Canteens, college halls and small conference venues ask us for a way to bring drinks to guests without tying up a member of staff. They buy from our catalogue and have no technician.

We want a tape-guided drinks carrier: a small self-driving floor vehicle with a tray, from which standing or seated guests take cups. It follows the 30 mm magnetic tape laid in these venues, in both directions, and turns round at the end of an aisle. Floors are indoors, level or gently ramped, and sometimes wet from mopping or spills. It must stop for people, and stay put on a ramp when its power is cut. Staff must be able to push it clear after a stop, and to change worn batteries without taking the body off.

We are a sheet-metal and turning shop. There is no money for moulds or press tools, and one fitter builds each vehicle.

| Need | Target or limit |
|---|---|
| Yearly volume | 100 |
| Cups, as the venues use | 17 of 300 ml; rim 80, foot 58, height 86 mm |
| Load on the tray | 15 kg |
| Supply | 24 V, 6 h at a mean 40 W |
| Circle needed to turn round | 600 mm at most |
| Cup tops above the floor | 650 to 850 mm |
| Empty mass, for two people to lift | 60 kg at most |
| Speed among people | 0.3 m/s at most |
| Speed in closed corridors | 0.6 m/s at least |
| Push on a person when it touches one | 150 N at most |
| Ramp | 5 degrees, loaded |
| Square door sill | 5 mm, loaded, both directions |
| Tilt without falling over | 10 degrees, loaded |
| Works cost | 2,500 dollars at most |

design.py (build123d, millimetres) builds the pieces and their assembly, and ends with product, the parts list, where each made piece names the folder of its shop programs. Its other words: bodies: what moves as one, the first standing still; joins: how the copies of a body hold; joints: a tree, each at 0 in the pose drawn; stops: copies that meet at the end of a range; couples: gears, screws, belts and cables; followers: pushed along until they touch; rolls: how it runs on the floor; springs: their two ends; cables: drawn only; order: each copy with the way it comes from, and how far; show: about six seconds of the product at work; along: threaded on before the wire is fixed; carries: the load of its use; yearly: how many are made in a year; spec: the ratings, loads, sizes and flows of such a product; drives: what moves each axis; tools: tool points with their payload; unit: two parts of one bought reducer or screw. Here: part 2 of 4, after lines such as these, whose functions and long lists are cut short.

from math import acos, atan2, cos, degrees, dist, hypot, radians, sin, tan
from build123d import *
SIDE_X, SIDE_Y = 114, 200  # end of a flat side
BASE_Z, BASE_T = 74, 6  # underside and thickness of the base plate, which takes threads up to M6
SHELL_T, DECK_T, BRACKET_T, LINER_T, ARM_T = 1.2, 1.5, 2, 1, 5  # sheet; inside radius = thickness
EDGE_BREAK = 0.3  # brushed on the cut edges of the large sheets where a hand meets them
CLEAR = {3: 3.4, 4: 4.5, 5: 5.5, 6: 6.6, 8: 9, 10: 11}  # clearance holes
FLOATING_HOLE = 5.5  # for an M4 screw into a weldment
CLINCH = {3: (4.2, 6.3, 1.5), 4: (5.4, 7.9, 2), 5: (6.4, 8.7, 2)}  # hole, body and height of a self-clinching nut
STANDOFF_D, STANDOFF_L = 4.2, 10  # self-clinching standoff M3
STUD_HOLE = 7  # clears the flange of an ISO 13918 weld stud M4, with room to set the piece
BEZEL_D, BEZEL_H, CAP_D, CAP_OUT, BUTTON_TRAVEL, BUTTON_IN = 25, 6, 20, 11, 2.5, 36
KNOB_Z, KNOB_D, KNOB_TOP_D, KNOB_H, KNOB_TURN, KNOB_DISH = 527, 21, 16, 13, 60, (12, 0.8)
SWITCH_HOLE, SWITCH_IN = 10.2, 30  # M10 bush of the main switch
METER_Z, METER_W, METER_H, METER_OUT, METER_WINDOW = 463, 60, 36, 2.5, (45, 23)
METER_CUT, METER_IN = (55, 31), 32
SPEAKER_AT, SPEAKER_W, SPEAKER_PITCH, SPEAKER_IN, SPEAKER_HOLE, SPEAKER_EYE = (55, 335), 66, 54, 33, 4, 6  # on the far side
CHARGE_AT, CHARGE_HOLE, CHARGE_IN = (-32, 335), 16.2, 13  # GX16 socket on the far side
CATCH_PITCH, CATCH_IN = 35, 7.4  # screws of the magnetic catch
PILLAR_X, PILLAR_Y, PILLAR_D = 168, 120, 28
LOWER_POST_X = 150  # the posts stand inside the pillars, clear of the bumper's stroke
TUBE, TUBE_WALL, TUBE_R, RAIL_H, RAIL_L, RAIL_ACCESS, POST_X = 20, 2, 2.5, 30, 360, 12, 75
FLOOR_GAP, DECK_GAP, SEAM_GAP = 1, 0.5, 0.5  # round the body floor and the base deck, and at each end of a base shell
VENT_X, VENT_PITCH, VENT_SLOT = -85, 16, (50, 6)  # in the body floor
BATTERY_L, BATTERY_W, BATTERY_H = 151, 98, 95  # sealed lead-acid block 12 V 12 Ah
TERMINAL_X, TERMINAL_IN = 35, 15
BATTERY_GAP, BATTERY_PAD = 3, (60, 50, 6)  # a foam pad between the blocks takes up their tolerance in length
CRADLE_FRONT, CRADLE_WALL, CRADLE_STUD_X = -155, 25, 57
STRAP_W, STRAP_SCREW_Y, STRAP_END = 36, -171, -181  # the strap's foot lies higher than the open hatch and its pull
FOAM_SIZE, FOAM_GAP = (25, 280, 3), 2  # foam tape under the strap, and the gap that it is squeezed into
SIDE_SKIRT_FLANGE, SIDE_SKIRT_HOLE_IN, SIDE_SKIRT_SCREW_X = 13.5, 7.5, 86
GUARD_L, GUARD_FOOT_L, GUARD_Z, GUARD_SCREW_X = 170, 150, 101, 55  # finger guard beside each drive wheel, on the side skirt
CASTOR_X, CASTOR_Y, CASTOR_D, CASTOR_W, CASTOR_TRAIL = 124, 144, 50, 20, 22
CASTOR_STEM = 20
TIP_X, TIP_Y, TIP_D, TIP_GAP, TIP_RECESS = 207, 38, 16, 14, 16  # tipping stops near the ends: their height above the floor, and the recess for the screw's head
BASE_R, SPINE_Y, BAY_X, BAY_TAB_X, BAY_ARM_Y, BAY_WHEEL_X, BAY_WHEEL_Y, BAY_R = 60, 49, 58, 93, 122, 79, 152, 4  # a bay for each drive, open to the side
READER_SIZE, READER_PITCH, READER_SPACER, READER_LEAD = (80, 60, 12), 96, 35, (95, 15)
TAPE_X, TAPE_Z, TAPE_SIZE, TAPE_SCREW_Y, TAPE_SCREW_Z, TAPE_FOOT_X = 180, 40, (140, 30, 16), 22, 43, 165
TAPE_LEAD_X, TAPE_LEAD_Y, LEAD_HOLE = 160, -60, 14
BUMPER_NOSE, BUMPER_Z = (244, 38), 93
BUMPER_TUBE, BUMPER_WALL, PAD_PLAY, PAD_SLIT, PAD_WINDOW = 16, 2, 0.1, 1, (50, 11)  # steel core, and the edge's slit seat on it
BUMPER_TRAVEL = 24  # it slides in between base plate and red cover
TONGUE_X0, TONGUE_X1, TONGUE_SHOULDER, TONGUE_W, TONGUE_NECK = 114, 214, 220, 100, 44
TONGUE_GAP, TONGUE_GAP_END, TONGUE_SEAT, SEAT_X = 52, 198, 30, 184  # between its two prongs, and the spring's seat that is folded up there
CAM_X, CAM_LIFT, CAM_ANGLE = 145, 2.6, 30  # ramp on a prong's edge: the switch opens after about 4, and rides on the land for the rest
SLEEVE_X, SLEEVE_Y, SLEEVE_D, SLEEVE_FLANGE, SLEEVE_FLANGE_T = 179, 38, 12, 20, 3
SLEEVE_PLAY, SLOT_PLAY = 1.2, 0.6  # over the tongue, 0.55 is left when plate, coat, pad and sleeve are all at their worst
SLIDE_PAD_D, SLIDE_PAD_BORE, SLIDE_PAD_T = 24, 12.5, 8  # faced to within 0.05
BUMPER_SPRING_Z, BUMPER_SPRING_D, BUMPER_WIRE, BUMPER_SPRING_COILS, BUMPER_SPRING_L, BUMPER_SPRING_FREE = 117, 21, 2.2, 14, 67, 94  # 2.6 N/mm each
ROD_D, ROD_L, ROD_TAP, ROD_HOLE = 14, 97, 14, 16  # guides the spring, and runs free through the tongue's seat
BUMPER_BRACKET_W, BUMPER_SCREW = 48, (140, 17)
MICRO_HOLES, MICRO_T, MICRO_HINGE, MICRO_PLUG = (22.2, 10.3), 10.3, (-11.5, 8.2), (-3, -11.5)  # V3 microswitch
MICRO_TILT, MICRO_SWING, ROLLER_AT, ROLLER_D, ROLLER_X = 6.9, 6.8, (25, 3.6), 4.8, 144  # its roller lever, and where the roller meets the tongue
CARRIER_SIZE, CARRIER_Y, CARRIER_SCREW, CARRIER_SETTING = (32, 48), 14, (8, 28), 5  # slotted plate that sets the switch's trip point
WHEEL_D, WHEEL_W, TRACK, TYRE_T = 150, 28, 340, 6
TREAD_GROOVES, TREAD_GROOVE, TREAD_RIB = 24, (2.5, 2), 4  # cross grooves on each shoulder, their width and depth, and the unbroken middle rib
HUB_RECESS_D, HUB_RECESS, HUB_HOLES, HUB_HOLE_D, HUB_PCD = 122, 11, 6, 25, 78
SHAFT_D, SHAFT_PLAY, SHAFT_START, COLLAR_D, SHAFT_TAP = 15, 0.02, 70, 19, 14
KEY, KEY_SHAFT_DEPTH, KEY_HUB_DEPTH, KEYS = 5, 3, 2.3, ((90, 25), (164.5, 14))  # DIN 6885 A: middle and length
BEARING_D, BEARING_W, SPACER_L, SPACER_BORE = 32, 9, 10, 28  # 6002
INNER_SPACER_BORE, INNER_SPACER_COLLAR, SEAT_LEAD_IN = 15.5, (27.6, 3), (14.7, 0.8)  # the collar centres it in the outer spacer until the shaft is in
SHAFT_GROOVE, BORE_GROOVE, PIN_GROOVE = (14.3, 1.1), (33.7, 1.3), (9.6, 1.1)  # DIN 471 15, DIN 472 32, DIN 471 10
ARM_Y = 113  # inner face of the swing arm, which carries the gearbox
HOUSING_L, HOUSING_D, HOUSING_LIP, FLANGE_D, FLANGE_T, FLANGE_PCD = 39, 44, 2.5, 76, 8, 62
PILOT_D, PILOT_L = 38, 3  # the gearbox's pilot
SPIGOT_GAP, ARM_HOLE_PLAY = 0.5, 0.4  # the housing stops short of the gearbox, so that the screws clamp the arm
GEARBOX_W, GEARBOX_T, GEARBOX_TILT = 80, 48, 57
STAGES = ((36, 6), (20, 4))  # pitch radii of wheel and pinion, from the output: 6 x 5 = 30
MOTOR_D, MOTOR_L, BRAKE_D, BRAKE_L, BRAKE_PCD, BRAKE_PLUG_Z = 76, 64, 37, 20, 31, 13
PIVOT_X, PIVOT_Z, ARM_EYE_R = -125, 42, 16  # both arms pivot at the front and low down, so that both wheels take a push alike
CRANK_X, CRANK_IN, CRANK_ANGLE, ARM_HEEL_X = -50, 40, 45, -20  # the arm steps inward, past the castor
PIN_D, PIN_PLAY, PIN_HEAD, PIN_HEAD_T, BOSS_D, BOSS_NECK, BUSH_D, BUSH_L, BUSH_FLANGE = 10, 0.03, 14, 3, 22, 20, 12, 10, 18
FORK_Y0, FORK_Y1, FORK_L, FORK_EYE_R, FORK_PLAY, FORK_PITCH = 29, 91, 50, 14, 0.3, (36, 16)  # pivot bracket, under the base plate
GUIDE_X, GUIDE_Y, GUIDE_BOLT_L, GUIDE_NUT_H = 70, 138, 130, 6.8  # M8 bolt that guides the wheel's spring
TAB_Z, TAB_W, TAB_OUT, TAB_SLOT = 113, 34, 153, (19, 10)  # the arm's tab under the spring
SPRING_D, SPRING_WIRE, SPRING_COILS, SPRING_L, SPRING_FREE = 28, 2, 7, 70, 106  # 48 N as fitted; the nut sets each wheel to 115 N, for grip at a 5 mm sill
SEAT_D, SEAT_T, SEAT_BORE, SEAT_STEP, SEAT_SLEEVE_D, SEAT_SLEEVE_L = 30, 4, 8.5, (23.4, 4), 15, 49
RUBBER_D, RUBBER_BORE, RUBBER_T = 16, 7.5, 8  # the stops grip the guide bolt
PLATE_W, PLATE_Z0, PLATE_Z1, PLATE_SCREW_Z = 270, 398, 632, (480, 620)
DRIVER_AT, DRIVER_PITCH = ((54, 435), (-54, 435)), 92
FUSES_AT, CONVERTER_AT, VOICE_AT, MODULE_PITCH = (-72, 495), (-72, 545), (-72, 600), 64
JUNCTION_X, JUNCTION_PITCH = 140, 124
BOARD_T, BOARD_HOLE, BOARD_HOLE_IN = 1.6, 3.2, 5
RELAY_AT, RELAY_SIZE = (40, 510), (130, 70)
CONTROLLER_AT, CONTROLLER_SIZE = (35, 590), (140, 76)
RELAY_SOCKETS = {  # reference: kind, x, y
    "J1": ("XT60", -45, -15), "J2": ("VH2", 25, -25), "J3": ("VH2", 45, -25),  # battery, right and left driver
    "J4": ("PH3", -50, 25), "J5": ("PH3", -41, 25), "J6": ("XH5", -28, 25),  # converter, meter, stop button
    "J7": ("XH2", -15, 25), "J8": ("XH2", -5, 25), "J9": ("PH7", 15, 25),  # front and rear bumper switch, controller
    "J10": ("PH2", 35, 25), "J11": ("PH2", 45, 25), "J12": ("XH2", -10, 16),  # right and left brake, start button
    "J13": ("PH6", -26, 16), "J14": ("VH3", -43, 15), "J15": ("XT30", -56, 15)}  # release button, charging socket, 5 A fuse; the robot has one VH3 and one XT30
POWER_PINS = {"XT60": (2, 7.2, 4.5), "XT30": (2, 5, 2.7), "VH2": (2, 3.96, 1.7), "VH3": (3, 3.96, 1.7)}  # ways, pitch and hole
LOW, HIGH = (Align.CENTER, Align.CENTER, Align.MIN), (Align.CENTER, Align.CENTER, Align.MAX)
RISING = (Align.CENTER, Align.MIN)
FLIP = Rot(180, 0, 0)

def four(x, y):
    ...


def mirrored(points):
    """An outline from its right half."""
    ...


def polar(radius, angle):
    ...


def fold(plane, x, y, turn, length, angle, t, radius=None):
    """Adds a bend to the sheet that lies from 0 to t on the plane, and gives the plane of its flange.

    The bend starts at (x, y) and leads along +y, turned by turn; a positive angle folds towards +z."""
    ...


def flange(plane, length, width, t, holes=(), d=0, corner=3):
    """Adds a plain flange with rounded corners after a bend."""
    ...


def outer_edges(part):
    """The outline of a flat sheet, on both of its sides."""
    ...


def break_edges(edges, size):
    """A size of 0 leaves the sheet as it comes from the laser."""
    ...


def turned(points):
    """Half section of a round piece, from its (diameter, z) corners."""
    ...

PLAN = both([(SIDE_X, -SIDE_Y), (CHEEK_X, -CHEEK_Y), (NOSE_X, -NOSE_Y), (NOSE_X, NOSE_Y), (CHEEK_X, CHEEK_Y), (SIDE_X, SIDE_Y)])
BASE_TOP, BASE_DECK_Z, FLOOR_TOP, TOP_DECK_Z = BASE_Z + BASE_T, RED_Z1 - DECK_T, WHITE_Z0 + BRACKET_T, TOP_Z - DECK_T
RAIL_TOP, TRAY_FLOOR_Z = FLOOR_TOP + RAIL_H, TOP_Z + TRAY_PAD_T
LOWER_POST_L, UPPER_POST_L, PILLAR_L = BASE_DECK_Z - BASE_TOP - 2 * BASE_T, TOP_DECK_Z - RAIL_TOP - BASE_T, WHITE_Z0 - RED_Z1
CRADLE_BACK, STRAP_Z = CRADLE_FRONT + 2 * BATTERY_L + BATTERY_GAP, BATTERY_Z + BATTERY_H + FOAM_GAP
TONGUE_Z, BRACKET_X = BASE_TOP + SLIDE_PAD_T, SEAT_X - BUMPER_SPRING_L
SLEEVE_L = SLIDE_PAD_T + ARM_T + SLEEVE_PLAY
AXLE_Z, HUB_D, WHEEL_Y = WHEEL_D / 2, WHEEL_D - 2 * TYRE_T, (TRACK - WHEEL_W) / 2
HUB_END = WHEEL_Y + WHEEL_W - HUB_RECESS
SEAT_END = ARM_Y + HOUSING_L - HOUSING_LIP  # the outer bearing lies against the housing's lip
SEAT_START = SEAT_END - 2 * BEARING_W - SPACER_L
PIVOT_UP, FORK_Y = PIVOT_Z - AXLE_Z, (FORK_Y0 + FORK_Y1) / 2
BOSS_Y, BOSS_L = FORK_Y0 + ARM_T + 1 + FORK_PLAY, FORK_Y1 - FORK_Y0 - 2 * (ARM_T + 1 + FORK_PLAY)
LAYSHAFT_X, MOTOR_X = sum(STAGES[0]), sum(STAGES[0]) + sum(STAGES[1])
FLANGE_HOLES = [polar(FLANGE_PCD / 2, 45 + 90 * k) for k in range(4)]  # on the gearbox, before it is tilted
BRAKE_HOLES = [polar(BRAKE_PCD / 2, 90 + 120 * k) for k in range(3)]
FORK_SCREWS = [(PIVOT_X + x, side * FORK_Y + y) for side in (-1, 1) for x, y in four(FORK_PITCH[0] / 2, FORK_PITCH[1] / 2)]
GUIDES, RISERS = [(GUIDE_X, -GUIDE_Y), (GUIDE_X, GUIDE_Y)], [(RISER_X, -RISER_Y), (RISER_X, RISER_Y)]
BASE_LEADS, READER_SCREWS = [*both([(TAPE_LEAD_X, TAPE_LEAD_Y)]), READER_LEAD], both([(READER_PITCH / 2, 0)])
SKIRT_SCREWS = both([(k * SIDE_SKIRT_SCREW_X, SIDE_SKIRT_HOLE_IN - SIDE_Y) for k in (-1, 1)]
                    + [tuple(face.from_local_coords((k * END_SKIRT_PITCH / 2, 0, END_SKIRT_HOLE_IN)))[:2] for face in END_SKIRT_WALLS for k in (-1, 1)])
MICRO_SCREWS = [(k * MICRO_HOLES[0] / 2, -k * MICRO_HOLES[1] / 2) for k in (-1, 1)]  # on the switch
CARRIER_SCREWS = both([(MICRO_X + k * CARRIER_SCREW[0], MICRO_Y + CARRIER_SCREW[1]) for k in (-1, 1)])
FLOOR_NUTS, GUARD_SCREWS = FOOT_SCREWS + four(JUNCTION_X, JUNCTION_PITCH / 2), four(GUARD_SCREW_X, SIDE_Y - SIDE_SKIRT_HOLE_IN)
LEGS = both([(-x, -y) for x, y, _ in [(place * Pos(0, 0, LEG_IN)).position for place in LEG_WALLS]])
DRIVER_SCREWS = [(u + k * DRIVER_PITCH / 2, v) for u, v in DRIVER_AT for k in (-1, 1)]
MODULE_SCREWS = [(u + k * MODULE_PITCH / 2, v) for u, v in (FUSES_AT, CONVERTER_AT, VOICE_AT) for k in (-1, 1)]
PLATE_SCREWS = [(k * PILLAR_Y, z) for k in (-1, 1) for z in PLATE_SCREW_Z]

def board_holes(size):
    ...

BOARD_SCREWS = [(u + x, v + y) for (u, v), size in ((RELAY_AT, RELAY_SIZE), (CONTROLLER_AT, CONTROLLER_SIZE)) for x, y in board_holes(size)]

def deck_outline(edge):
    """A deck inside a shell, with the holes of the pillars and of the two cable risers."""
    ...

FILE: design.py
def ring_nut(d, across, height, sides=6):
    with BuildPart(mode=Mode.PRIVATE) as nut:
        with BuildSketch():
            RegularPolygon(across / 2, sides, major_radius=False, rotation=0 if sides == 6 else 180 / sides)
            Circle(d / 2, mode=Mode.SUBTRACT)
        extrude(amount=height)
        rise = min(0.3 * height, 0.1 * across)
        revolve(turned([(0, 0), (0.98 * across, 0), (1.2 * across, rise), (1.2 * across, height - rise), (0.98 * across, height), (0, height)]), Axis.Z, mode=Mode.INTERSECT)
    return nut.part


def make_button(bezel_h=BEZEL_H):
    """Bezel, M22 barrel and contact block."""
    with BuildPart() as button:
        revolve(turned([(CAP_D + 0.3, -bezel_h), (BEZEL_D - 1.6, -bezel_h), (BEZEL_D, 0.8 - bezel_h), (BEZEL_D, 0), (22, 0), (22, 16), (20, 16), (20, BUTTON_IN - 6),
                        (0, BUTTON_IN - 6), (0, 8 + BUTTON_TRAVEL), (16, 8 + BUTTON_TRAVEL), (16, 6), (10.3, 6), (10.3, BUTTON_TRAVEL - 3), (CAP_D + 0.3, BUTTON_TRAVEL - 3)]), Axis.Z)
        with Locations((0, 0, BUTTON_IN - 6)):
            Box(14, 8, 6, align=LOW)
    return button.part


def make_button_cap():
    with BuildPart() as cap:
        revolve(turned([(0, -CAP_OUT), (CAP_D - 1.6, -CAP_OUT), (CAP_D, 0.8 - CAP_OUT), (CAP_D, -3), (10, -3), (10, 6), (15, 6), (15, 8), (0, 8)]), Axis.Z)
    return cap.part


def make_main_switch():
    with BuildPart() as switch:
        with BuildSketch(Plane.XY.offset(SHELL_T)):
            RectangleRounded(34, 34, 5)
        extrude(amount=SWITCH_IN - 6 - SHELL_T)
        with Locations((-10, 0, SWITCH_IN - 6), (10, 0, SWITCH_IN - 6)):
            Box(9, 7, 6, align=LOW)
        with Locations((0, 0, SHELL_T)):
            Cylinder(5, SHELL_T + 4, align=HIGH)
        revolve(turned([(0, -4), (6.1, -4), (6.1, 6), (20, 6), (20, 12.2), (0, 12.2)]), Axis.Z, mode=Mode.SUBTRACT)
    return switch.part


def make_switch_spindle():
    with BuildPart() as spindle:
        revolve(turned([(0, 2 - KNOB_H), (6, 2 - KNOB_H), (6, 6.1), (19.6, 6.1), (19.6, 12.1), (0, 12.1)]), Axis.Z)
        with Locations((0, 3, -4.5)):
            Box(6, 3, KNOB_H, align=HIGH, mode=Mode.SUBTRACT)
    return spindle.part


def make_knob():
    """Pushed on a 6 mm spindle with a flat; it hides the switch's nut."""
    with BuildPart() as knob:
        revolve(turned([(0, -KNOB_H), (KNOB_TOP_D - 1.2, -KNOB_H), (KNOB_TOP_D, 0.6 - KNOB_H), (KNOB_D, -0.6), (15, -0.6), (15, -4.5), (0, -4.5)]), Axis.Z)
        with BuildSketch(Plane.XY.offset(2 - KNOB_H)):
            Circle(3)
            with Locations((0, 3)):
                Rectangle(6, 3, mode=Mode.SUBTRACT)
        extrude(amount=KNOB_H, mode=Mode.SUBTRACT)
        with Locations((0, 0, -KNOB_H)):
            Cylinder(KNOB_DISH[0] / 2, KNOB_DISH[1], align=LOW, mode=Mode.SUBTRACT)
    return knob.part


def make_meter():
    """Snaps into the panel by a sprung arm on each side."""
    half = METER_CUT[0] / 2
    with BuildPart() as meter:
        Box(METER_W, METER_H, METER_OUT, align=HIGH)
        chamfer(meter.faces().sort_by(Axis.Z)[0].edges(), 0.6)
        Box(METER_CUT[0] - 7, METER_CUT[1] - 0.4, METER_IN - 6, align=LOW)
        Box(14, 8, METER_IN, align=LOW)
        with BuildSketch(Plane.XZ):
            Polygon((half - 1.3, SHELL_T), (half + 0.6, SHELL_T), (half - 0.2, 6), (half - 0.2, 20), (half - 4, 20), (half - 4, 18), (half - 1.3, 18), align=None)
            mirror(about=Plane.YZ)
        extrude(amount=5, both=True)
        with Locations((0, 0, -METER_OUT)):
            Box(METER_WINDOW[0] + 1.6, METER_WINDOW[1] + 1.6, 1.5, align=LOW, mode=Mode.SUBTRACT)
    return meter.part


def make_meter_window():
    with BuildPart() as window:
        Box(*METER_WINDOW, 1.2, align=HIGH)
    return window.part


def make_speaker():
    with BuildPart() as speaker:
        with BuildSketch():
            RectangleRounded(SPEAKER_W, SPEAKER_W, 6)
            with Locations(*four(SPEAKER_PITCH / 2, SPEAKER_PITCH / 2)):
                Circle(SPEAKER_EYE / 2, mode=Mode.SUBTRACT)
        extrude(amount=2)
        revolve(turned([(0, 2), (60, 2), (34, 16), (45, 16), (45, SPEAKER_IN - 5), (0, SPEAKER_IN - 5)]), Axis.Z)
        revolve(turned([(0, 0), (56, 0), (20, 11), (12, 8), (0, 7)]), Axis.Z, mode=Mode.SUBTRACT)
        with Locations((0, 0, SPEAKER_IN - 5)):
            Box(12, 6, 5 - SHELL_T, align=LOW)
    return speaker.part


def make_charging_socket():
    """GX16, three pins: plus, minus, and one that the charger's plug ties to minus to lock the drives out. The flange lies inside the panel."""
    with BuildPart() as socket:
        revolve(turned([(0, -1), (13.2, -1), (13.2, SHELL_T - 11.5), (16, SHELL_T - 11.5), (16, SHELL_T), (19, SHELL_T), (19, SHELL_T + 2.5), (16, SHELL_T + 2.5), (16, 9), (10, 9), (10, CHARGE_IN), (0, CHARGE_IN)]), Axis.Z)
        with Locations((0, 0, -1)):
            with PolarLocations(3.8, 3):
                Cylinder(1, 6, align=HIGH)
    return socket.part


def make_charging_cap():
    """Keeps spills off the pins, and grips their shroud."""
    mouth, floor = -3, SHELL_T - 11.5
    with BuildPart() as cap:
        revolve(turned([(0, floor - 1.5), (18, floor - 1.5), (19, floor - 1), (19, mouth), (15.5, mouth), (15.5, floor), (0, floor)]), Axis.Z)
    return cap.part


# ================================================================ chassis and frame; nothing of it shows but the castors' wheels and the ends of the tipping stops
BASE_TAPPED = {4: SKIRT_SCREWS + READER_SCREWS + four(TAPE_FOOT_X, TAPE_SCREW_Y), 5: FORK_SCREWS + CARRIER_SCREWS + four(*BUMPER_SCREW), 6: four(SLEEVE_X, SLEEVE_Y) + four(TIP_X, TIP_Y)}


def make_base_plate(edge_break=EDGE_BREAK):
    """Its two ends are joined by a spine under the motors; each drive slides into its bay from the side."""
    mouth = SIDE_Y + 2 * BAY_R
    bay = [(-BAY_X, SPINE_Y), (BAY_TAB_X, SPINE_Y), (BAY_TAB_X, BAY_ARM_Y), (BAY_X, BAY_ARM_Y), (BAY_X, BAY_WHEEL_Y), (BAY_WHEEL_X, BAY_WHEEL_Y),
           (BAY_WHEEL_X, mouth), (-BAY_WHEEL_X, mouth), (-BAY_WHEEL_X, BAY_WHEEL_Y), (-BAY_X, BAY_WHEEL_Y)]
    with BuildPart() as plate:
        with BuildSketch() as outline:
            Polygon(*PLAN, align=None)
            fillet(outline.vertices(), BASE_R)
            with BuildSketch(mode=Mode.SUBTRACT) as opening:
                Polygon(*bay, align=None)
                fillet(opening.vertices(), BAY_R)
                mirror(about=Plane.XZ)
            fillet(outline.vertices().filter_by(lambda v: dist((abs(v.X), abs(v.Y)), (BAY_WHEEL_X, SIDE_Y)) < 0.01), BAY_R / 2)
            for places, d in ((four(CASTOR_X, CASTOR_Y), 10.5), (four(LOWER_POST_X, PILLAR_Y), CLEAR[6]), (GUIDES, 8.5), (LEGS, FLOATING_HOLE), (BASE_LEADS, LEAD_HOLE),
                              *[(p, d) for d, p in BASE_TAPPED.items()]):
                with Locations(*places):
                    Circle(d / 2, mode=Mode.SUBTRACT)
        extrude(amount=BASE_T)
        break_edges(outer_edges(plate), edge_break)
    return plate.part


def make_tipping_stop():
    """Catches the body when it tips over its castors; z = 0 is the end that meets the floor, with the screw's head sunk in it."""
    height, head = BASE_Z - TIP_GAP, CLEAR[10]
    with BuildPart() as stop:
        revolve(turned([(head, 0), (TIP_D - 1, 0), (TIP_D, 0.5), (TIP_D, height), (CLEAR[6], height), (CLEAR[6], TIP_RECESS), (head, TIP_RECESS)]), Axis.Z)
    return stop.part


def make_wheel_guard():
    """Stands between the wheel and the gap under the red cover; z = 0 is its face towards the wheel, y the height."""
    t, root, ears = DECK_T, BASE_Z + 2 * DECK_T, BASE_TOP + DECK_T
    with BuildPart() as guard:
        with BuildSketch():
            with Locations((0, root)):
                Rectangle(GUARD_FOOT_L, ears - root, align=RISING)
            with Locations((0, ears)):
                RectangleRounded(GUARD_L, GUARD_Z - ears, 3, align=RISING)
        extrude(amount=t)
        holes = [(k * GUARD_SCREW_X, SIDE_SKIRT_FLANGE - SIDE_SKIRT_HOLE_IN - 2 * t) for k in (-1, 1)]
        flange(fold(Plane.XY, 0, root, 180, GUARD_FOOT_L, 90, t), GUARD_FOOT_L, SIDE_SKIRT_FLANGE - 2 * t, t, holes, CLEAR[3])
    return guard.part


def make_tape_bracket():
    """Its slots set the tape sensor's height; z = 0 is the sensor's back, y the height."""
    t, width = BRACKET_T, 2 * TAPE_SCREW_Y + 20
    with BuildPart() as bracket:
        flange(Plane((0, BASE_Z - 2 * t, 0), x_dir=(-1, 0, 0), z_dir=(0, 0, 1)), width, BASE_Z - 2 * t - TAPE_SCREW_Z + 15, t)
        with BuildSketch():
            with Locations((-TAPE_SCREW_Y, TAPE_SCREW_Z), (TAPE_SCREW_Y, TAPE_SCREW_Z)):
                SlotCenterToCenter(12, CLEAR[4], rotation=90)
        extrude(amount=t, mode=Mode.SUBTRACT)
        reach = TAPE_X - TAPE_FOOT_X - 2 * t
        flange(fold(Plane.XY, 0, BASE_Z - 2 * t, 0, width, 90, t), width, reach + 8, t, [(k * TAPE_SCREW_Y, reach) for k in (-1, 1)], CLEAR[4])
    return bracket.part


def make_bumper_tongue():
    """Its two prongs slide on sleeves, and a ramp on their edge lifts the switch's roller. The seat between them takes the spring."""
    t, half, root = ARM_T, TONGUE_W / 2, SEAT_X + 2 * ARM_T
    tip, land, ramp_end = BUMPER_NOSE[0] - BUMPER_TUBE / 2, half + CAM_LIFT, CAM_X + CAM_LIFT / tan(radians(CAM_ANGLE))
    with BuildPart() as tongue:
        with BuildSketch() as outline:
            Polygon((root, 0), (tip, 0), (tip, TONGUE_NECK / 2), (TONGUE_SHOULDER, TONGUE_NECK / 2), (TONGUE_X1, land), (ramp_end, land), (CAM_X, half), (TONGUE_X0, half),
                    (TONGUE_X0, TONGUE_GAP / 2), (TONGUE_GAP_END, TONGUE_GAP / 2), (TONGUE_GAP_END, TONGUE_SEAT / 2), (root, TONGUE_SEAT / 2), align=None)
            fillet(outline.vertices().filter_by(lambda v: round(v.X) in (TONGUE_X0, TONGUE_GAP_END, TONGUE_X1, tip) and v.Y > 0), 3)
            with Locations((SLEEVE_X, SLEEVE_Y)):
                SlotCenterToCenter(2 * BUMPER_TRAVEL - SLOT_PLAY, SLEEVE_D + SLOT_PLAY, mode=Mode.SUBTRACT)
            mirror(about=Plane.XZ)
        extrude(amount=t, dir=(0, 0, 1))
        height = BUMPER_SPRING_Z - TONGUE_Z - 2 * t
        flange(fold(Plane.XY, root, 0, 90, TONGUE_SEAT, 90, t), TONGUE_SEAT, height + TONGUE_SEAT / 2 - 1, t, [(0, height)], ROD_HOLE, 6)
    return tongue.part


def make_bumper_bracket():
    """x = 0 is the face that the spring bears on; the foot lies under the spring."""
    t, height, reach = ARM_T, BUMPER_SPRING_Z - BASE_TOP - 2 * ARM_T, BUMPER_SCREW[0] - BRACKET_X - ARM_T
    with BuildPart() as bracket:
        flange(Plane((t, 0, 0), x_dir=(0, -1, 0), z_dir=(0, 0, 1)), BUMPER_BRACKET_W, reach + 8, t, [(k * BUMPER_SCREW[1], reach) for k in (-1, 1)], CLEAR[5])
        flange(fold(Plane.XY, t, 0, 90, BUMPER_BRACKET_W, 90, t), BUMPER_BRACKET_W, height + BUMPER_SPRING_D / 2 + 2, t, [(0, height)], CLEAR[6], 12)
    return bracket.part


def rod_section():
    """z = 0 is its tapped end, on the bracket."""
    return [(0, 0), (ROD_D - 1, 0), (ROD_D, 0.5), (ROD_D, ROD_L - 1), (ROD_D - 2, ROD_L), (0, ROD_L)]


def make_spring_rod():
    with BuildPart() as rod:
        revolve(turned(rod_section()), Axis.Z)
        revolve(turned([(0, 0), (6, 0), (6, ROD_TAP), (5, ROD_TAP), (5, ROD_TAP + 3), (0, ROD_TAP + 4.5)]), Axis.Z, mode=Mode.SUBTRACT)
    return rod.part


def make_switch_carrier():
    """In the switch's own axes. Its slots take up the switch's and the welded ring's tolerances."""
    with BuildPart() as carrier:
        with BuildSketch():
            with Locations((0, -CARRIER_Y)):
                RectangleRounded(*CARRIER_SIZE, 3)
            with Locations(*MICRO_SCREWS):
                Circle(1.5, mode=Mode.SUBTRACT)
            with Locations(*[(k * CARRIER_SCREW[0], -CARRIER_SCREW[1]) for k in (-1, 1)]):
                SlotCenterToCenter(CARRIER_SETTING, CLEAR[5], rotation=90, mode=Mode.SUBTRACT)
        extrude(amount=ARM_T)
    return carrier.part


def sleeve_section():
    top = SLEEVE_L + SLEEVE_FLANGE_T
    return [(CLEAR[6], 0), (SLEEVE_D - 0.8, 0), (SLEEVE_D, 0.4), (SLEEVE_D, SLEEVE_L), (SLEEVE_FLANGE, SLEEVE_L), (SLEEVE_FLANGE, top), (CLEAR[6], top)]


def make_bumper_sleeve():
    with BuildPart() as sleeve:
        revolve(turned(sleeve_section()), Axis.Z)
    return sleeve.part


def ring(outer, inner, height):
    with BuildPart(mode=Mode.PRIVATE) as plain:
        with BuildSketch():
            Circle(outer / 2)
            Circle(inner / 2, mode=Mode.SUBTRACT)
        extrude(amount=height)
    return plain.part


def slide_pad_section():
    return [(SLIDE_PAD_BORE, 0), (SLIDE_PAD_D, 0), (SLIDE_PAD_D, SLIDE_PAD_T - 0.5), (SLIDE_PAD_D - 1, SLIDE_PAD_T), (SLIDE_PAD_BORE, SLIDE_PAD_T)]


def make_slide_pad():
    with BuildPart() as pad:
        revolve(turned(slide_pad_section()), Axis.Z)
    return pad.part


def make_bumper_spring():
    return ring(BUMPER_SPRING_D, BUMPER_SPRING_D - 2 * BUMPER_WIRE, BUMPER_SPRING_L)


def tube_section(height):
    with BuildSketch(mode=Mode.PRIVATE) as section:
        RectangleRounded(TUBE, height, TUBE_R)
        RectangleRounded(TUBE - 2 * TUBE_WALL, height - 2 * TUBE_WALL, TUBE_R - TUBE_WALL, mode=Mode.SUBTRACT)
    return section.sketch


def make_lower_post():
    with BuildPart() as post:
        extrude(tube_section(TUBE), LOWER_POST_L)
    return post.part


def make_upper_post():
    """The cross holes take the electronics plate's screws in the rear posts, and vent the front ones."""
    with BuildPart() as post:
        extrude(tube_section(TUBE), UPPER_POST_L)
        with Locations(*[Location((0, 0, z - RAIL_TOP), (0, 90, 0)) for z in PLATE_SCREW_Z]):
            Hole(FLOATING_HOLE / 2)
    return post.part


def make_post_tab():
    with BuildPart() as tab:
        with BuildSketch():
            RectangleRounded(TUBE - 1, TUBE - 1, 2)
            Circle(3, mode=Mode.SUBTRACT)
        extrude(amount=BASE_T)
    return tab.part


def make_post_cap():
    """Reaches from the top of a lower post to the pillar's screw, at x = 0."""
    reach = PILLAR_X - LOWER_POST_X
    with BuildPart() as cap:
        with BuildSketch():
            with Locations((-reach / 2, 0)):
                RectangleRounded(reach + TUBE - 1, TUBE - 1, 2)
            Circle(3, mode=Mode.SUBTRACT)
        extrude(amount=BASE_T)
    return cap.part


def make_frame_rail():
    """Carries two upper posts and the battery tray across two pillars; the pillar screws sit inside it."""
    with BuildPart() as rail:
        extrude(Plane.YZ * tube_section(RAIL_H), RAIL_L / 2, both=True)
        with Locations((0, 0, RAIL_H / 2)):
            with GridLocations(2 * PILLAR_X, 0, 2, 1):
                Hole(RAIL_ACCESS / 2, 2 * TUBE_WALL)
                Hole(CLEAR[6] / 2, RAIL_H)
    return rail.part


def make_body_floor(edge_break=EDGE_BREAK):
    with BuildPart() as floor:
        with BuildSketch():
            add(deck_outline(SHELL_T + FLOOR_GAP))
            with Locations(*FLOOR_NUTS):
                Circle(CLINCH[4][0] / 2, mode=Mode.SUBTRACT)
            with Locations((VENT_X, 0)):
                with GridLocations(0, VENT_PITCH, 1, 10):
                    SlotOverall(*VENT_SLOT, mode=Mode.SUBTRACT)
        extrude(amount=BRACKET_T)
        break_edges(outer_edges(floor), edge_break)
    return floor.part


def make_battery_tray():
    """Both blocks slide in endwise from the hatch. The strap enters the slot in its back and is screwed down on its front tongue."""
    t, half, front, back = BRACKET_T, BATTERY_W / 2, CRADLE_FRONT, CRADLE_BACK
    with BuildPart() as tray:
        with BuildSketch() as outline:
            with Locations((0, front)):
                Rectangle(2 * half, back - front, align=RISING)
            with Locations((0, -PILLAR_Y), (0, PILLAR_Y)):
                RectangleRounded(2 * (CRADLE_STUD_X + 7), TUBE + 4, 3)
            with Locations(*four(CRADLE_STUD_X, PILLAR_Y)):
                Circle(STUD_HOLE / 2, mode=Mode.SUBTRACT)
            with Locations((0, STRAP_END)):
                RectangleRounded(STRAP_W, 2 * (front - STRAP_END), 6, align=RISING)
            with Locations((0, STRAP_SCREW_Y)):
                Circle(CLINCH[5][0] / 2, mode=Mode.SUBTRACT)
        extrude(amount=t)
        for side in (-1, 1):
            flange(fold(Plane.XY, side * half, 0, -90 * side, 2 * (PILLAR_Y - TUBE), 90, t), 2 * (PILLAR_Y - TUBE), CRADLE_WALL, t, corner=10)
        end = fold(Plane.XY, 0, back, 0, 60, 90, t)
        flange(end, 60, BATTERY_H + FOAM_GAP + 8, t, corner=6)
        with BuildSketch(end):
            with Locations((0, BATTERY_H + FOAM_GAP)):
                Rectangle(STRAP_W + 1.5, t + 1, align=(Align.CENTER, Align.MAX))
        extrude(amount=t, mode=Mode.SUBTRACT)
    return tray.part


def make_battery_strap():
    """z = 0 is its underside, which carries the foam. The thumb screw stands upright in its foot."""
    t, leg_l, heel = BRACKET_T, BATTERY_H + FOAM_GAP - 3 * BRACKET_T, CRADLE_FRONT - 2 * BRACKET_T
    with BuildPart() as strap:
        flange(Plane((0, CRADLE_FRONT + t, 0)), STRAP_W, CRADLE_BACK - CRADLE_FRONT + 10, t, corner=6)
        leg = fold(Plane.XY, 0, CRADLE_FRONT + t, 180, STRAP_W, -90, t)
        with BuildSketch(leg):
            Rectangle(STRAP_W, leg_l, align=RISING)
        extrude(amount=t)
        flange(fold(leg, 0, leg_l, 0, STRAP_W, 90, t), STRAP_W, heel - STRAP_END, t, [(0, heel - STRAP_SCREW_Y)], CLEAR[5], 6)
    return strap.part


def make_strap_foam():
    with BuildPart() as foam:
        Box(*FOAM_SIZE, align=HIGH)
    return foam.part


def make_battery_pad():
    with BuildPart() as pad:
        Box(*BATTERY_PAD, align=LOW)
    return pad.part


def make_electronics_plate():
    """The modules stand on z = 0; y is the height."""
    with BuildPart() as plate:
        with BuildSketch():
            with Locations((0, PLATE_Z0)):
                RectangleRounded(PLATE_W, PLATE_Z1 - PLATE_Z0, 6, align=RISING)
            for places, d in ((DRIVER_SCREWS, CLINCH[5][0]), (MODULE_SCREWS + PLATE_SCREWS, CLINCH[4][0]), (BOARD_SCREWS, STANDOFF_D)):
                with Locations(*places):
                    Circle(d / 2, mode=Mode.SUBTRACT)
        extrude(amount=-BRACKET_T)
    return plate.part

def bare_board(size):
    with BuildPart(mode=Mode.PRIVATE) as board:
        with BuildSketch():
            RectangleRounded(*size, 3)
            with Locations(*board_holes(size)):
                Circle(BOARD_HOLE / 2, mode=Mode.SUBTRACT)
        extrude(amount=BOARD_T)
    return board.part


def make_relay_board():
    with BuildPart() as board:
        add(bare_board(RELAY_SIZE))
        for kind, x, y in RELAY_SOCKETS.values():
            if kind in POWER_PINS:
                ways, pitch, hole = POWER_PINS[kind]
                with Locations((x, y, BOARD_T)):
                    with GridLocations(pitch, 0, ways, 1):
                        Hole(hole / 2)
    return board.part


def make_controller_board():
    return bare_board(CONTROLLER_SIZE)


# ================================================================ drive unit: the axle is z, counted outward from the robot's middle; y is up
TILTED_HOLES = [polar(FLANGE_PCD / 2, 45 + 90 * k + GEARBOX_TILT) for k in range(4)]


def swing_arm():
    """The left arm without the gearbox's screw holes; z = 0 is the inner face of its hub."""
    t, hub, depth, slope = ARM_T, GEARBOX_W / 2, 2 * ARM_EYE_R, radians(CRANK_ANGLE)
    root, chin, tab_x1 = TAB_Z - AXLE_Z - 2 * t, BASE_TOP + 1.5 - AXLE_Z, GUIDE_X + TAB_W / 2
    top, bottom = PIVOT_UP + ARM_EYE_R, PIVOT_UP - ARM_EYE_R
    step_l = (CRANK_IN - 3 * t * (1 - cos(slope))) / sin(slope)
    eye_l = CRANK_X - PIVOT_X - 3 * t * sin(slope) - step_l * cos(slope)
    with BuildPart(mode=Mode.PRIVATE) as arm:
        with BuildSketch():
            Circle(hub)
            Polygon((CRANK_X, top), (CRANK_X, bottom), (ARM_HEEL_X, bottom), polar(hub, -70), polar(hub, 170), (CRANK_X + t, top), align=None)
            Polygon((0, chin), (tab_x1, chin), (tab_x1, root), (0, root), align=None)
            Circle((HOUSING_D + ARM_HOLE_PLAY) / 2, mode=Mode.SUBTRACT)
        extrude(amount=t)
        step = fold(Plane.XY, CRANK_X, PIVOT_UP, 90, depth, -CRANK_ANGLE, t)
        with BuildSketch(step):
            Rectangle(depth, step_l, align=RISING)
        extrude(amount=t)
        with BuildSketch(fold(step, 0, step_l, 0, depth, CRANK_ANGLE, t)):
            Rectangle(depth, eye_l, align=RISING)
            with Locations((0, eye_l)):
                Circle(ARM_EYE_R)
                Circle((BOSS_NECK + ARM_HOLE_PLAY) / 2, mode=Mode.SUBTRACT)
        extrude(amount=t)
        tab = fold(Plane.XY, GUIDE_X, root, 0, TAB_W, 90, t)
        flange(tab, TAB_W, TAB_OUT - ARM_Y - 2 * t, t, corner=6)
        with BuildSketch(tab):
            with Locations((0, GUIDE_Y - ARM_Y - 2 * t)):
                SlotOverall(*TAB_SLOT)
        extrude(amount=t, mode=Mode.SUBTRACT)
    return arm.part


def make_swing_arm():
    with BuildPart() as arm:
        add(swing_arm())
        with Locations(*TILTED_HOLES):
            Hole(CLEAR[6] / 2)
    return arm.part


def make_mirrored_swing_arm():
    """For the right side. Its gearbox leans towards the pivot, so that the two motors pass each other."""
    with BuildPart() as arm:
        mirror(swing_arm(), about=Plane.YZ)
        with Locations(*TILTED_HOLES):
            Hole(CLEAR[6] / 2)
    return arm.part


def boss_section():
    step = ARM_Y - CRANK_IN - BOSS_Y
    return [(BUSH_D + 1, 0), (BOSS_D - 1, 0), (BOSS_D, 0.5), (BOSS_D, step), (BOSS_NECK, step), (BOSS_NECK, BOSS_L - 0.5), (BOSS_NECK - 1, BOSS_L), (BUSH_D + 1, BOSS_L), (BUSH_D, BOSS_L - 0.5), (BUSH_D, 0.5)]


def make_pivot_boss():
    with BuildPart() as boss:
        revolve(turned(boss_section()), Axis.Z)
    return boss.part


PIN_GROOVE_Z = FORK_Y1 - FORK_Y0 + 2 * FORK_PLAY
PIN_L = PIN_GROOVE_Z + PIN_GROOVE[1] + 2.7


def pin_section():
    """z = 0 is under the head."""
    d, groove = PIN_D - PIN_PLAY, PIN_GROOVE_Z
    return [(0, -PIN_HEAD_T), (PIN_HEAD, -PIN_HEAD_T), (PIN_HEAD, 0), (d, 0), (d, groove), (PIN_GROOVE[0], groove), (PIN_GROOVE[0], groove + PIN_GROOVE[1]), (d, groove + PIN_GROOVE[1]), (d, PIN_L - 0.8), (d - 1.6, PIN_L), (0, PIN_L)]


def make_pivot_pin():
    with BuildPart() as pin:
        revolve(turned(pin_section()), Axis.Z)
    return pin.part


def make_pivot_bracket():
    """z = 0 lies against the base plate; x and y count from its middle."""
    t = ARM_T
    half, height = (FORK_Y1 - FORK_Y0) / 2 - 2 * t, BASE_Z - PIVOT_Z - 2 * t
    with BuildPart() as bracket:
        with BuildSketch():
            Rectangle(FORK_L, 2 * half)
            with GridLocations(*FORK_PITCH, 2, 2):
                Circle(CLEAR[5] / 2, mode=Mode.SUBTRACT)
        extrude(amount=t)
        x, y = polar(FORK_EYE_R, 45)
        for side in (-1, 1):
            with BuildSketch(fold(Plane.XY, 0, side * half, 90 - 90 * side, FORK_L, 90, t)):
                Polygon(*mirrored([(FORK_L / 2, 0), (FORK_L / 2, height + x + y - FORK_L / 2), (x, height + y)]), align=None)
                with Locations((0, height)):
                    Circle(FORK_EYE_R)
                    Circle(PIN_D / 2, mode=Mode.SUBTRACT)
            extrude(amount=t)
    return bracket.part


def housing_section():
    """z = 0 is the gearbox's face. The outside first, then the bore from the wheel's end."""
    top, lip, groove = HOUSING_L, HOUSING_L - HOUSING_LIP, SEAT_START - ARM_Y
    return [(HOUSING_D - 1, SPIGOT_GAP), (HOUSING_D, SPIGOT_GAP + 0.5), (HOUSING_D, ARM_T), (FLANGE_D, ARM_T), (FLANGE_D, ARM_T + FLANGE_T), (HOUSING_D, ARM_T + FLANGE_T), (HOUSING_D, top - 1), (HOUSING_D - 2, top),
            (SPACER_BORE, top), (SPACER_BORE, lip), (BEARING_D, lip), (BEARING_D, groove), (BORE_GROOVE[0], groove), (BORE_GROOVE[0], groove - BORE_GROOVE[1]), (BEARING_D, groove - BORE_GROOVE[1]),
            (BEARING_D, PILOT_L + 1), (BEARING_D + 1, PILOT_L + 0.5), (PILOT_D, PILOT_L + 0.5), (PILOT_D, SPIGOT_GAP + 0.5), (PILOT_D + 1, SPIGOT_GAP)]


def make_bearing_housing():
    with BuildPart() as housing:
        revolve(turned(housing_section()), Axis.Z)
        with Locations(*FLANGE_HOLES):
            Hole(CLEAR[6] / 2)
    return housing.part


def spacer_section():
    return [(SPACER_BORE, 0), (BEARING_D - 0.2, 0), (BEARING_D - 0.2, SPACER_L), (SPACER_BORE, SPACER_L)]


def make_bearing_spacer():
    with BuildPart() as spacer:
        revolve(turned(spacer_section()), Axis.Z)
    return spacer.part


def inner_spacer_section():
    collar, low, high = INNER_SPACER_COLLAR[0], (SPACER_L - INNER_SPACER_COLLAR[1]) / 2, (SPACER_L + INNER_SPACER_COLLAR[1]) / 2
    return [(INNER_SPACER_BORE, 0), (COLLAR_D + 1, 0), (COLLAR_D + 1, low), (collar, low), (collar, high), (COLLAR_D + 1, high), (COLLAR_D + 1, SPACER_L), (INNER_SPACER_BORE, SPACER_L)]


def make_inner_spacer():
    """As long as the outer spacer. The shaft is pressed in against a tube under the inner rings, and no force passes through the balls."""
    with BuildPart() as spacer:
        revolve(turned(inner_spacer_section()), Axis.Z)
    return spacer.part


SHAFT_END = HUB_END - 0.5


def shaft_section():
    """Slides into the gearbox and the wheel; the bearings' seat between them is 15 k6."""
    d, groove = SHAFT_D - SHAFT_PLAY, SEAT_START - SHAFT_GROOVE[1]
    return [(0, SHAFT_START), (d - 2, SHAFT_START), (d, SHAFT_START + 1), (d, groove), (SHAFT_GROOVE[0], groove), (SHAFT_GROOVE[0], SEAT_START),
            (SEAT_LEAD_IN[0], SEAT_START), (SHAFT_D, SEAT_START + SEAT_LEAD_IN[1]), (SHAFT_D, SEAT_END), (COLLAR_D, SEAT_END), (COLLAR_D, WHEEL_Y), (d, WHEEL_Y), (d, SHAFT_END - 0.8), (d - 1.6, SHAFT_END), (0, SHAFT_END)]


def make_wheel_shaft():
    with BuildPart() as shaft:
        revolve(turned(shaft_section()), Axis.Z)
        revolve(turned([(0, SHAFT_END), (6, SHAFT_END), (6, SHAFT_END - SHAFT_TAP), (5, SHAFT_END - SHAFT_TAP), (5, SHAFT_END - SHAFT_TAP - 3), (0, SHAFT_END - SHAFT_TAP - 4.5)]), Axis.Z, mode=Mode.SUBTRACT)
        with BuildSketch(Plane.YZ.offset(SHAFT_D / 2 - KEY_SHAFT_DEPTH)):
            for middle, length in KEYS:
                with Locations((0, middle)):
                    SlotOverall(length, KEY, rotation=90)
        extrude(amount=KEY, mode=Mode.SUBTRACT)
    return shaft.part


def keyed_bore(d, width, depth):
    with BuildSketch(mode=Mode.PRIVATE) as bore:
        Circle(d / 2)
        Rectangle(d / 2 + depth, width, align=(Align.MIN, Align.CENTER))
    return bore.sketch


def make_wheel_spring():
    return ring(SPRING_D, SPRING_D - 2 * SPRING_WIRE, SPRING_L)


def seat_section():
    """z = 0 is the end of its sleeve, which carries the bump rubber; the step centres the spring."""
    top, (step_d, step_l) = SEAT_SLEEVE_L + SEAT_T, SEAT_STEP
    return [(SEAT_BORE, 0), (SEAT_SLEEVE_D - 1, 0), (SEAT_SLEEVE_D, 0.5), (SEAT_SLEEVE_D, SEAT_SLEEVE_L - step_l), (step_d, SEAT_SLEEVE_L - step_l), (step_d, SEAT_SLEEVE_L),
            (SEAT_D, SEAT_SLEEVE_L), (SEAT_D, top), (SEAT_BORE, top)]


def make_spring_seat():
    with BuildPart() as seat:
        revolve(turned(seat_section()), Axis.Z)
    return seat.part


def make_bump_rubber():
    return ring(RUBBER_D, RUBBER_BORE, RUBBER_T)


# ================================================================ bought: drive wheel; z = 0 is its inner face
def make_wheel_hub():
    web = WHEEL_W - HUB_RECESS
    with BuildPart() as hub:
        revolve(turned([(SHAFT_D + 1.2, 0), (HUB_D, 0), (HUB_D, WHEEL_W), (HUB_RECESS_D, WHEEL_W), (HUB_RECESS_D, web), (SHAFT_D, web), (SHAFT_D, 0.6)]), Axis.Z)
        extrude(keyed_bore(SHAFT_D, KEY, KEY_HUB_DEPTH), WHEEL_W, mode=Mode.SUBTRACT)
        with PolarLocations(HUB_PCD / 2, HUB_HOLES):
            Hole(HUB_HOLE_D / 2)
    return hub.part


def make_tyre():
    """Soft rubber, vulcanised to the hub; the tread falls away 1.5 degrees to each side, and its staggered grooves drain a wet floor."""
    shoulder = WHEEL_D - WHEEL_W * tan(radians(1.5))
    with BuildPart() as tyre:
        revolve(turned([(shoulder, 0), (WHEEL_D, WHEEL_W / 2), (shoulder, WHEEL_W), (HUB_D, WHEEL_W), (HUB_D, 0)]), Axis.Z)
        fillet(tyre.edges().filter_by(GeomType.CIRCLE).group_by(SortBy.RADIUS)[-2], 3)
        (width, depth), length = TREAD_GROOVE, (WHEEL_W - TREAD_RIB) / 2
        for z, start in ((0, 0), (WHEEL_W - length, 180 / TREAD_GROOVES)):
            with BuildSketch(Plane.XY.offset(z)):
                with PolarLocations(WHEEL_D / 2, TREAD_GROOVES, start):
                    Rectangle(2 * depth, width)
            extrude(amount=length, mode=Mode.SUBTRACT)
    return tyre.part


# ================================================================ bought: gearmotor; z = 0 is its mounting face, the motor lies towards +x and -z
GEARS_Z = ((-28, -16), (-39, -30))  # faces of the two stages
MOTOR_BACK = -GEARBOX_T - MOTOR_L
STATOR_Z, STATOR_L, STATOR_D, STATOR_BORE = -95, 30, 66, 37
MOTOR_PLUG = (MOTOR_D / 2 + 10, -90)  # radius and place of the socket for phases and Hall sensors
BRAKE_SEAT = Rot(0, 0, -GEARBOX_TILT) * Pos(0, 0, MOTOR_BACK) * FLIP


def make_gearbox_case():
    with BuildPart() as case:
        with BuildSketch() as outline:
            Rectangle(MOTOR_X + GEARBOX_W / 2, GEARBOX_W, align=(Align.MIN, Align.CENTER))
            fillet(outline.vertices().group_by(Axis.X)[-1], 10)
            Circle(GEARBOX_W / 2)
        extrude(amount=-GEARBOX_T)
        chamfer(case.faces().sort_by(Axis.Z)[-1].edges(), 1)
        Cylinder(PILOT_D / 2 - 0.02, PILOT_L, align=LOW)
        with BuildSketch(Plane.XY.offset(GEARS_Z[1][0] - 1)):
            for x, radius in ((0, STAGES[0][0]), (LAYSHAFT_X, STAGES[1][0]), (MOTOR_X, 12)):
                with Locations((x, 0)):
                    Circle(radius + 1.2)
        extrude(amount=GEARS_Z[0][1] - GEARS_Z[1][0] + 1.1, mode=Mode.SUBTRACT)
        Hole(13)
        with Locations((LAYSHAFT_X, 0, -8)):
            Cylinder(4.05, GEARBOX_T - 11, align=HIGH, mode=Mode.SUBTRACT)
        with Locations((MOTOR_X, 0, -GEARBOX_T)):
            Cylinder(8, 10, align=LOW, mode=Mode.SUBTRACT)
        with Locations(*FLANGE_HOLES):
            Hole(3, 13)
    return case.part


def make_output_gear():
    """Hollow output shaft, 15 H8 with a DIN 6885 keyway; the gears are drawn at their pitch circles."""
    (low, high), d = GEARS_Z[0], 2 * STAGES[0][0] - 0.2
    with BuildPart() as gear:
        revolve(turned([(0, -GEARBOX_T), (25.9, -GEARBOX_T), (25.9, GEARS_Z[1][0] - 0.9), (32, GEARS_Z[1][0] - 0.9), (32, low), (d, low), (d, high), (25.9, high), (25.9, PILOT_L), (0, PILOT_L)]), Axis.Z)
        extrude(keyed_bore(SHAFT_D, KEY, KEY_HUB_DEPTH), GEARBOX_T, both=True, mode=Mode.SUBTRACT)
    return gear.part


def make_layshaft():
    (low, high), top, wheel, pinion = GEARS_Z[1], GEARS_Z[0][1], 2 * STAGES[1][0] - 0.2, 2 * STAGES[0][1] - 0.2
    with BuildPart() as shaft:
        revolve(turned([(0, 3.1 - GEARBOX_T), (8, 3.1 - GEARBOX_T), (8, low), (wheel, low), (wheel, high), (pinion, high), (pinion, top), (8, top), (8, -8.1), (0, -8.1)]), Axis.Z)
    return shaft.part


def make_motor_case():
    front, back = -GEARBOX_T, MOTOR_BACK
    with BuildPart() as case:
        with BuildSketch(Plane.XY.offset(front)):
            RectangleRounded(GEARBOX_W, GEARBOX_W, 10)
        extrude(amount=-8)
        with Locations(*[(x, y, front - 8) for x, y in four(32.5, 32.5)]):
            Cylinder(4.25, 5, align=HIGH)  # heads of the four screws into the gearbox
        revolve(turned([(0, front), (MOTOR_D, front), (MOTOR_D, back + 8), (MOTOR_D - 2, back + 8), (MOTOR_D - 2, back + 7), (MOTOR_D, back + 7), (MOTOR_D, back + 2), (MOTOR_D - 4, back), (0, back)]), Axis.Z)
        with Locations(Rot(0, 0, -GEARBOX_TILT) * Pos(0, MOTOR_PLUG[0] - 7, MOTOR_PLUG[1])):
            Box(12, 14, 22)
        revolve(turned([(0, front), (16, front), (16, front - 2), (22, front - 2), (22, front - 9), (STATOR_D, front - 9), (STATOR_D, back + 9), (22, back + 9), (22, back + 2), (9, back + 2), (9, back), (0, back)]), Axis.Z, mode=Mode.SUBTRACT)
        with Locations(BRAKE_SEAT):
            with Locations(*BRAKE_HOLES):
                Hole(1.5, 7)
    return case.part


def make_motor_stator():
    """Nine wound teeth."""
    with BuildPart() as stator:
        add(ring(STATOR_D, STATOR_D - 8, STATOR_L))
        with PolarLocations(STATOR_BORE / 2, 9):
            Box((STATOR_D - STATOR_BORE) / 2 - 2, 9, STATOR_L, align=(Align.MIN, Align.CENTER, Align.MIN))
        with PolarLocations(STATOR_BORE / 2 + 6, 9):
            with Locations((0, 0, STATOR_L / 2)):
                Box(7, 13, STATOR_L + 8)
    return stator.part


def make_motor_rotor():
    """Pinion, magnets, and a keyed 6 mm stub for the brake."""
    top, pinion, end = STATOR_Z + STATOR_L, 2 * STAGES[1][1] - 0.2, MOTOR_BACK - 10
    with BuildPart() as rotor:
        revolve(turned([(0, end), (6, end), (6, MOTOR_BACK + 1), (7.95, MOTOR_BACK + 1), (7.95, MOTOR_BACK + 9.1), (11, MOTOR_BACK + 9.1), (11, STATOR_Z), (STATOR_BORE - 1, STATOR_Z), (STATOR_BORE - 1, top),
                        (11, top), (11, -GEARBOX_T - 9.1), (7.95, -GEARBOX_T - 9.1), (7.95, -GEARBOX_T), (pinion, -GEARBOX_T), (pinion, GEARS_Z[1][1]), (0, GEARS_Z[1][1])]), Axis.Z)
        with Locations((3, 0, end)):
            Box(1.8, 2, 9, align=LOW)
    return rotor.part


def make_hall_board():
    with BuildPart() as board:
        add(ring(STATOR_D, 24, 1.2))
        with PolarLocations(16, 3, angular_range=120):
            Box(3, 4, 4.5, align=LOW)
    return board.part


def make_brake_body():
    """Coil body with its armature and three spacer sleeves; z = 0 lies on the motor's end face."""
    with BuildPart() as body:
        revolve(turned([(11.5, 4.1), (BRAKE_D - 1, 4.1), (BRAKE_D - 1, 6.6), (BRAKE_D, 6.6), (BRAKE_D, BRAKE_L - 0.5), (BRAKE_D - 1, BRAKE_L), (22, BRAKE_L), (22, BRAKE_L - 0.8), (11.5, BRAKE_L - 0.8)]), Axis.Z)
        with Locations(*BRAKE_HOLES):
            Cylinder(2.5, 5, align=LOW)
            Hole(1.6)
        with Locations((0, -BRAKE_D / 2, BRAKE_PLUG_Z)):
            Box(6, 6, 6)
    return body.part


def make_brake_disc():
    with BuildPart() as disc:
        revolve(turned([(0, 0.05), (BRAKE_PCD - 6, 0.05), (BRAKE_PCD - 6, 4.05), (10.5, 4.05), (10.5, 8), (0, 8)]), Axis.Z)
        extrude(keyed_bore(6, 2, 1), 8, mode=Mode.SUBTRACT)
    return disc.part


# ================================================================ bought: castor; z = 0 is the seat of its head
CASTOR_DROP = CASTOR_D / 2 - BASE_Z
CASTOR_AXLE = Location((CASTOR_TRAIL, 0, CASTOR_DROP), (90, 0, 0))


def make_castor_head():
    with BuildPart() as head:
        revolve(turned([(0, CASTOR_STEM), (8.5, CASTOR_STEM), (10, CASTOR_STEM - 0.8), (10, 0), (33, 0), (36, -1.5), (36, -4), (12, -4), (12, -10.2), (18, -10.2), (18, -12), (0, -12)]), Axis.Z)
    return head.part


def make_castor_fork():
    cheek = CASTOR_W / 2 + 2
    with BuildPart() as fork:
        revolve(turned([(12.2, -4.1), (36, -4.1), (36, -10.1), (12.2, -10.1)]), Axis.Z)
        for y in (cheek + 2, -cheek):
            with BuildSketch(Plane.XZ.offset(-y)):
                Polygon((-11, -9), (11, -9), (CASTOR_TRAIL + 7, CASTOR_DROP), (CASTOR_TRAIL - 6, CASTOR_DROP - 3), (-11, -20), align=None)
                with Locations((CASTOR_TRAIL, CASTOR_DROP)):
                    Circle(7.5)
            extrude(amount=2)
        with Locations(CASTOR_AXLE):
            Cylinder(3, 2 * cheek + 4)
            with Locations((0, 0, cheek + 3), (0, 0, -cheek - 3)):
                Cylinder(5, 2)
    return fork.part


def make_castor_wheel():
    half = CASTOR_W / 2
    right = [(6.1, half + 1.8), (14, half + 1.8), (16, half - 2), (30, half - 2), (32, half), (CASTOR_D, half)]
    with BuildPart() as wheel:
        revolve(turned([*[(d, -z) for d, z in right], *reversed(right)]), Axis.Z)
        fillet(wheel.edges().filter_by(GeomType.CIRCLE).group_by(SortBy.RADIUS)[-1], 5)
    return wheel.part


# ================================================================ bought: electrics; each stands on z = 0
DRIVER_PORTS = {"power": (-20, 15), "signal": (20, 15), "phases": (-20, -15), "hall": (20, -15)}
FUSE_PORTS = {"battery+": (-20, -10), "battery-": (-10, -10), "switch": (10, -10), "board-": (20, -10), "charge": (-20, 10)}
MODULE_PORTS = {"in": (15, -10), "out": (15, 10)}
JUNCTION_PORTS = {**{k: (20 * (k - 2), -10) for k in range(5)}, "trunk": (0, 10)}
DRIVER_H, MODULE_H, JUNCTION_H, PORT_H = 28, 20, 20, 8  # to the top of the case; a plugged port above it


def module_case(length, width, height, pitch, hole, ports=(), port_size=None):
    """A closed case with two screw ears and its plugged ports."""
    with BuildPart(mode=Mode.PRIVATE) as case:
        Box(length, width, height, align=LOW)
        fillet(case.edges().filter_by(Axis.Z), 2)
        chamfer(case.faces().sort_by(Axis.Z)[-1].edges(), 1)
        with BuildSketch():
            RectangleRounded(pitch + 12, 0.6 * width, 3)
            with GridLocations(pitch, 0, 2, 1):
                Circle(hole / 2, mode=Mode.SUBTRACT)
        extrude(amount=3)
        for x, y in ports:
            with Locations((x, y, height)):
                Box(*port_size, PORT_H, align=LOW)
    return case.part


def make_motor_driver():
    with BuildPart() as driver:
        add(module_case(80, 60, DRIVER_H, DRIVER_PITCH, CLEAR[5], DRIVER_PORTS.values(), (18, 10)))
        with Locations((0, 0, DRIVER_H)):
            with GridLocations(6, 0, 12, 1):
                Box(2.5, 12, 4, mode=Mode.SUBTRACT)  # vents
    return driver.part


def make_fuse_block():
    with BuildPart() as block:
        add(module_case(52, 36, MODULE_H, MODULE_PITCH, CLEAR[4], FUSE_PORTS.values(), (8, 8)))
        with Locations((0, 5, MODULE_H), (0, 12, MODULE_H)):
            Box(19, 5, 6, align=LOW)  # blade fuses
    return block.part


def make_converter():
    with BuildPart() as converter:
        add(module_case(52, 40, MODULE_H, MODULE_PITCH, CLEAR[4], MODULE_PORTS.values(), (8, 8)))
        with Locations((-9, 0, MODULE_H)):
            with GridLocations(5, 0, 6, 1):
                Box(2.5, 40, 10, mode=Mode.SUBTRACT)  # fins
    return converter.part


def make_voice_module():
    return module_case(52, 36, MODULE_H, MODULE_PITCH, CLEAR[4], MODULE_PORTS.values(), (10, 6))


def make_junction_box():
    return module_case(108, 36, JUNCTION_H, JUNCTION_PITCH, CLEAR[4], JUNCTION_PORTS.values(), (10, 10))


def make_card_reader():
    with BuildPart() as reader:
        add(module_case(*READER_SIZE, READER_PITCH, CLEAR[4]))
        Cylinder(4, 2, align=HIGH)
    return reader.part


def make_tape_sensor():
    """z = 0 is its back, with two M4 holes and the lead."""
    with BuildPart() as sensor:
        Box(*TAPE_SIZE, align=LOW)
        chamfer(sensor.edges().filter_by(Axis.X), 1.5)
        with Locations(*[Location((k * TAPE_SCREW_Y, TAPE_SCREW_Z - TAPE_Z, 0), (180, 0, 0)) for k in (-1, 1)]):
            Hole(2, 9)
        with Locations((TAPE_LEAD_Y, 0, 0)):
            Cylinder(4, 4, align=HIGH)
    return sensor.part


def make_battery():
    with BuildPart() as battery:
        Box(BATTERY_W - 1, BATTERY_L - 1, BATTERY_H - 10, align=LOW)
        with Locations((0, 0, BATTERY_H)):
            Box(BATTERY_W, BATTERY_L, 10, align=HIGH)
        fillet(battery.edges().filter_by(Axis.Z), 3)
        chamfer(battery.faces().sort_by(Axis.Z)[-1].edges(), 1)
        with Locations(*[(k * TERMINAL_X, BATTERY_L / 2 - TERMINAL_IN, BATTERY_H) for k in (-1, 1)]):
            Box(8, 14, 5, align=LOW)  # 6.3 mm tabs with their sleeved receptacles
    return battery.part


def make_microswitch():
    with BuildPart() as body:
        with BuildSketch():
            RectangleRounded(27.8, 15.9, 1)
            with Locations(*MICRO_SCREWS):
                Circle(1.55, mode=Mode.SUBTRACT)
        extrude(amount=MICRO_T)
        with Locations(*[(MICRO_HINGE[0], MICRO_HINGE[1] + 0.1, z) for z in (1.2, MICRO_T - 1.2)]):
            Box(3, 2, 2.4)  # ears for the lever's pin
        with Locations((*MICRO_HINGE, MICRO_T / 2)):
            Cylinder(0.8, MICRO_T - 2, mode=Mode.SUBTRACT)
        with Locations((*MICRO_PLUG, MICRO_T / 2)):
            Box(12, 8, 6)  # plug that puts the common and the normally closed tab in series with the safety edge
    return body.part


def make_switch_lever():
    with BuildPart() as lever:
        with Locations(Location((*MICRO_HINGE, MICRO_T / 2), (0, 0, MICRO_TILT))):
            Cylinder(0.7, MICRO_T - 2.2)
            with Locations((ROLLER_AT[0] / 2, 0.65, 0)):
                Box(ROLLER_AT[0], 0.5, 4.4)
            with Locations(*[(ROLLER_AT[0], 2.1, z) for z in (-1.95, 1.95)]):
                Box(3, 3.4, 0.5)  # cheeks
            with Locations((*ROLLER_AT, 0)):
                Cylinder(ROLLER_D / 2, 3.2)
                Cylinder(0.8, 5)
    return lever.part


def make_catch():
    """Its pole plates meet the steel hatch at y = 0."""
    with BuildPart() as catch:
        with BuildSketch():
            with Locations((0, CATCH_IN)):
                RectangleRounded(46, 13.2, 3)
                with GridLocations(CATCH_PITCH, 0, 2, 1):
                    SlotOverall(6, 3.5, rotation=90, mode=Mode.SUBTRACT)
        extrude(amount=3)
        with Locations((0, CATCH_IN, 0)):
            Box(24, 13.2, 13, align=LOW)
        with Locations((0, 0.5, 3.5), (0, 0.5, 10)):
            Box(20, 1, 1.5)
    return catch.part
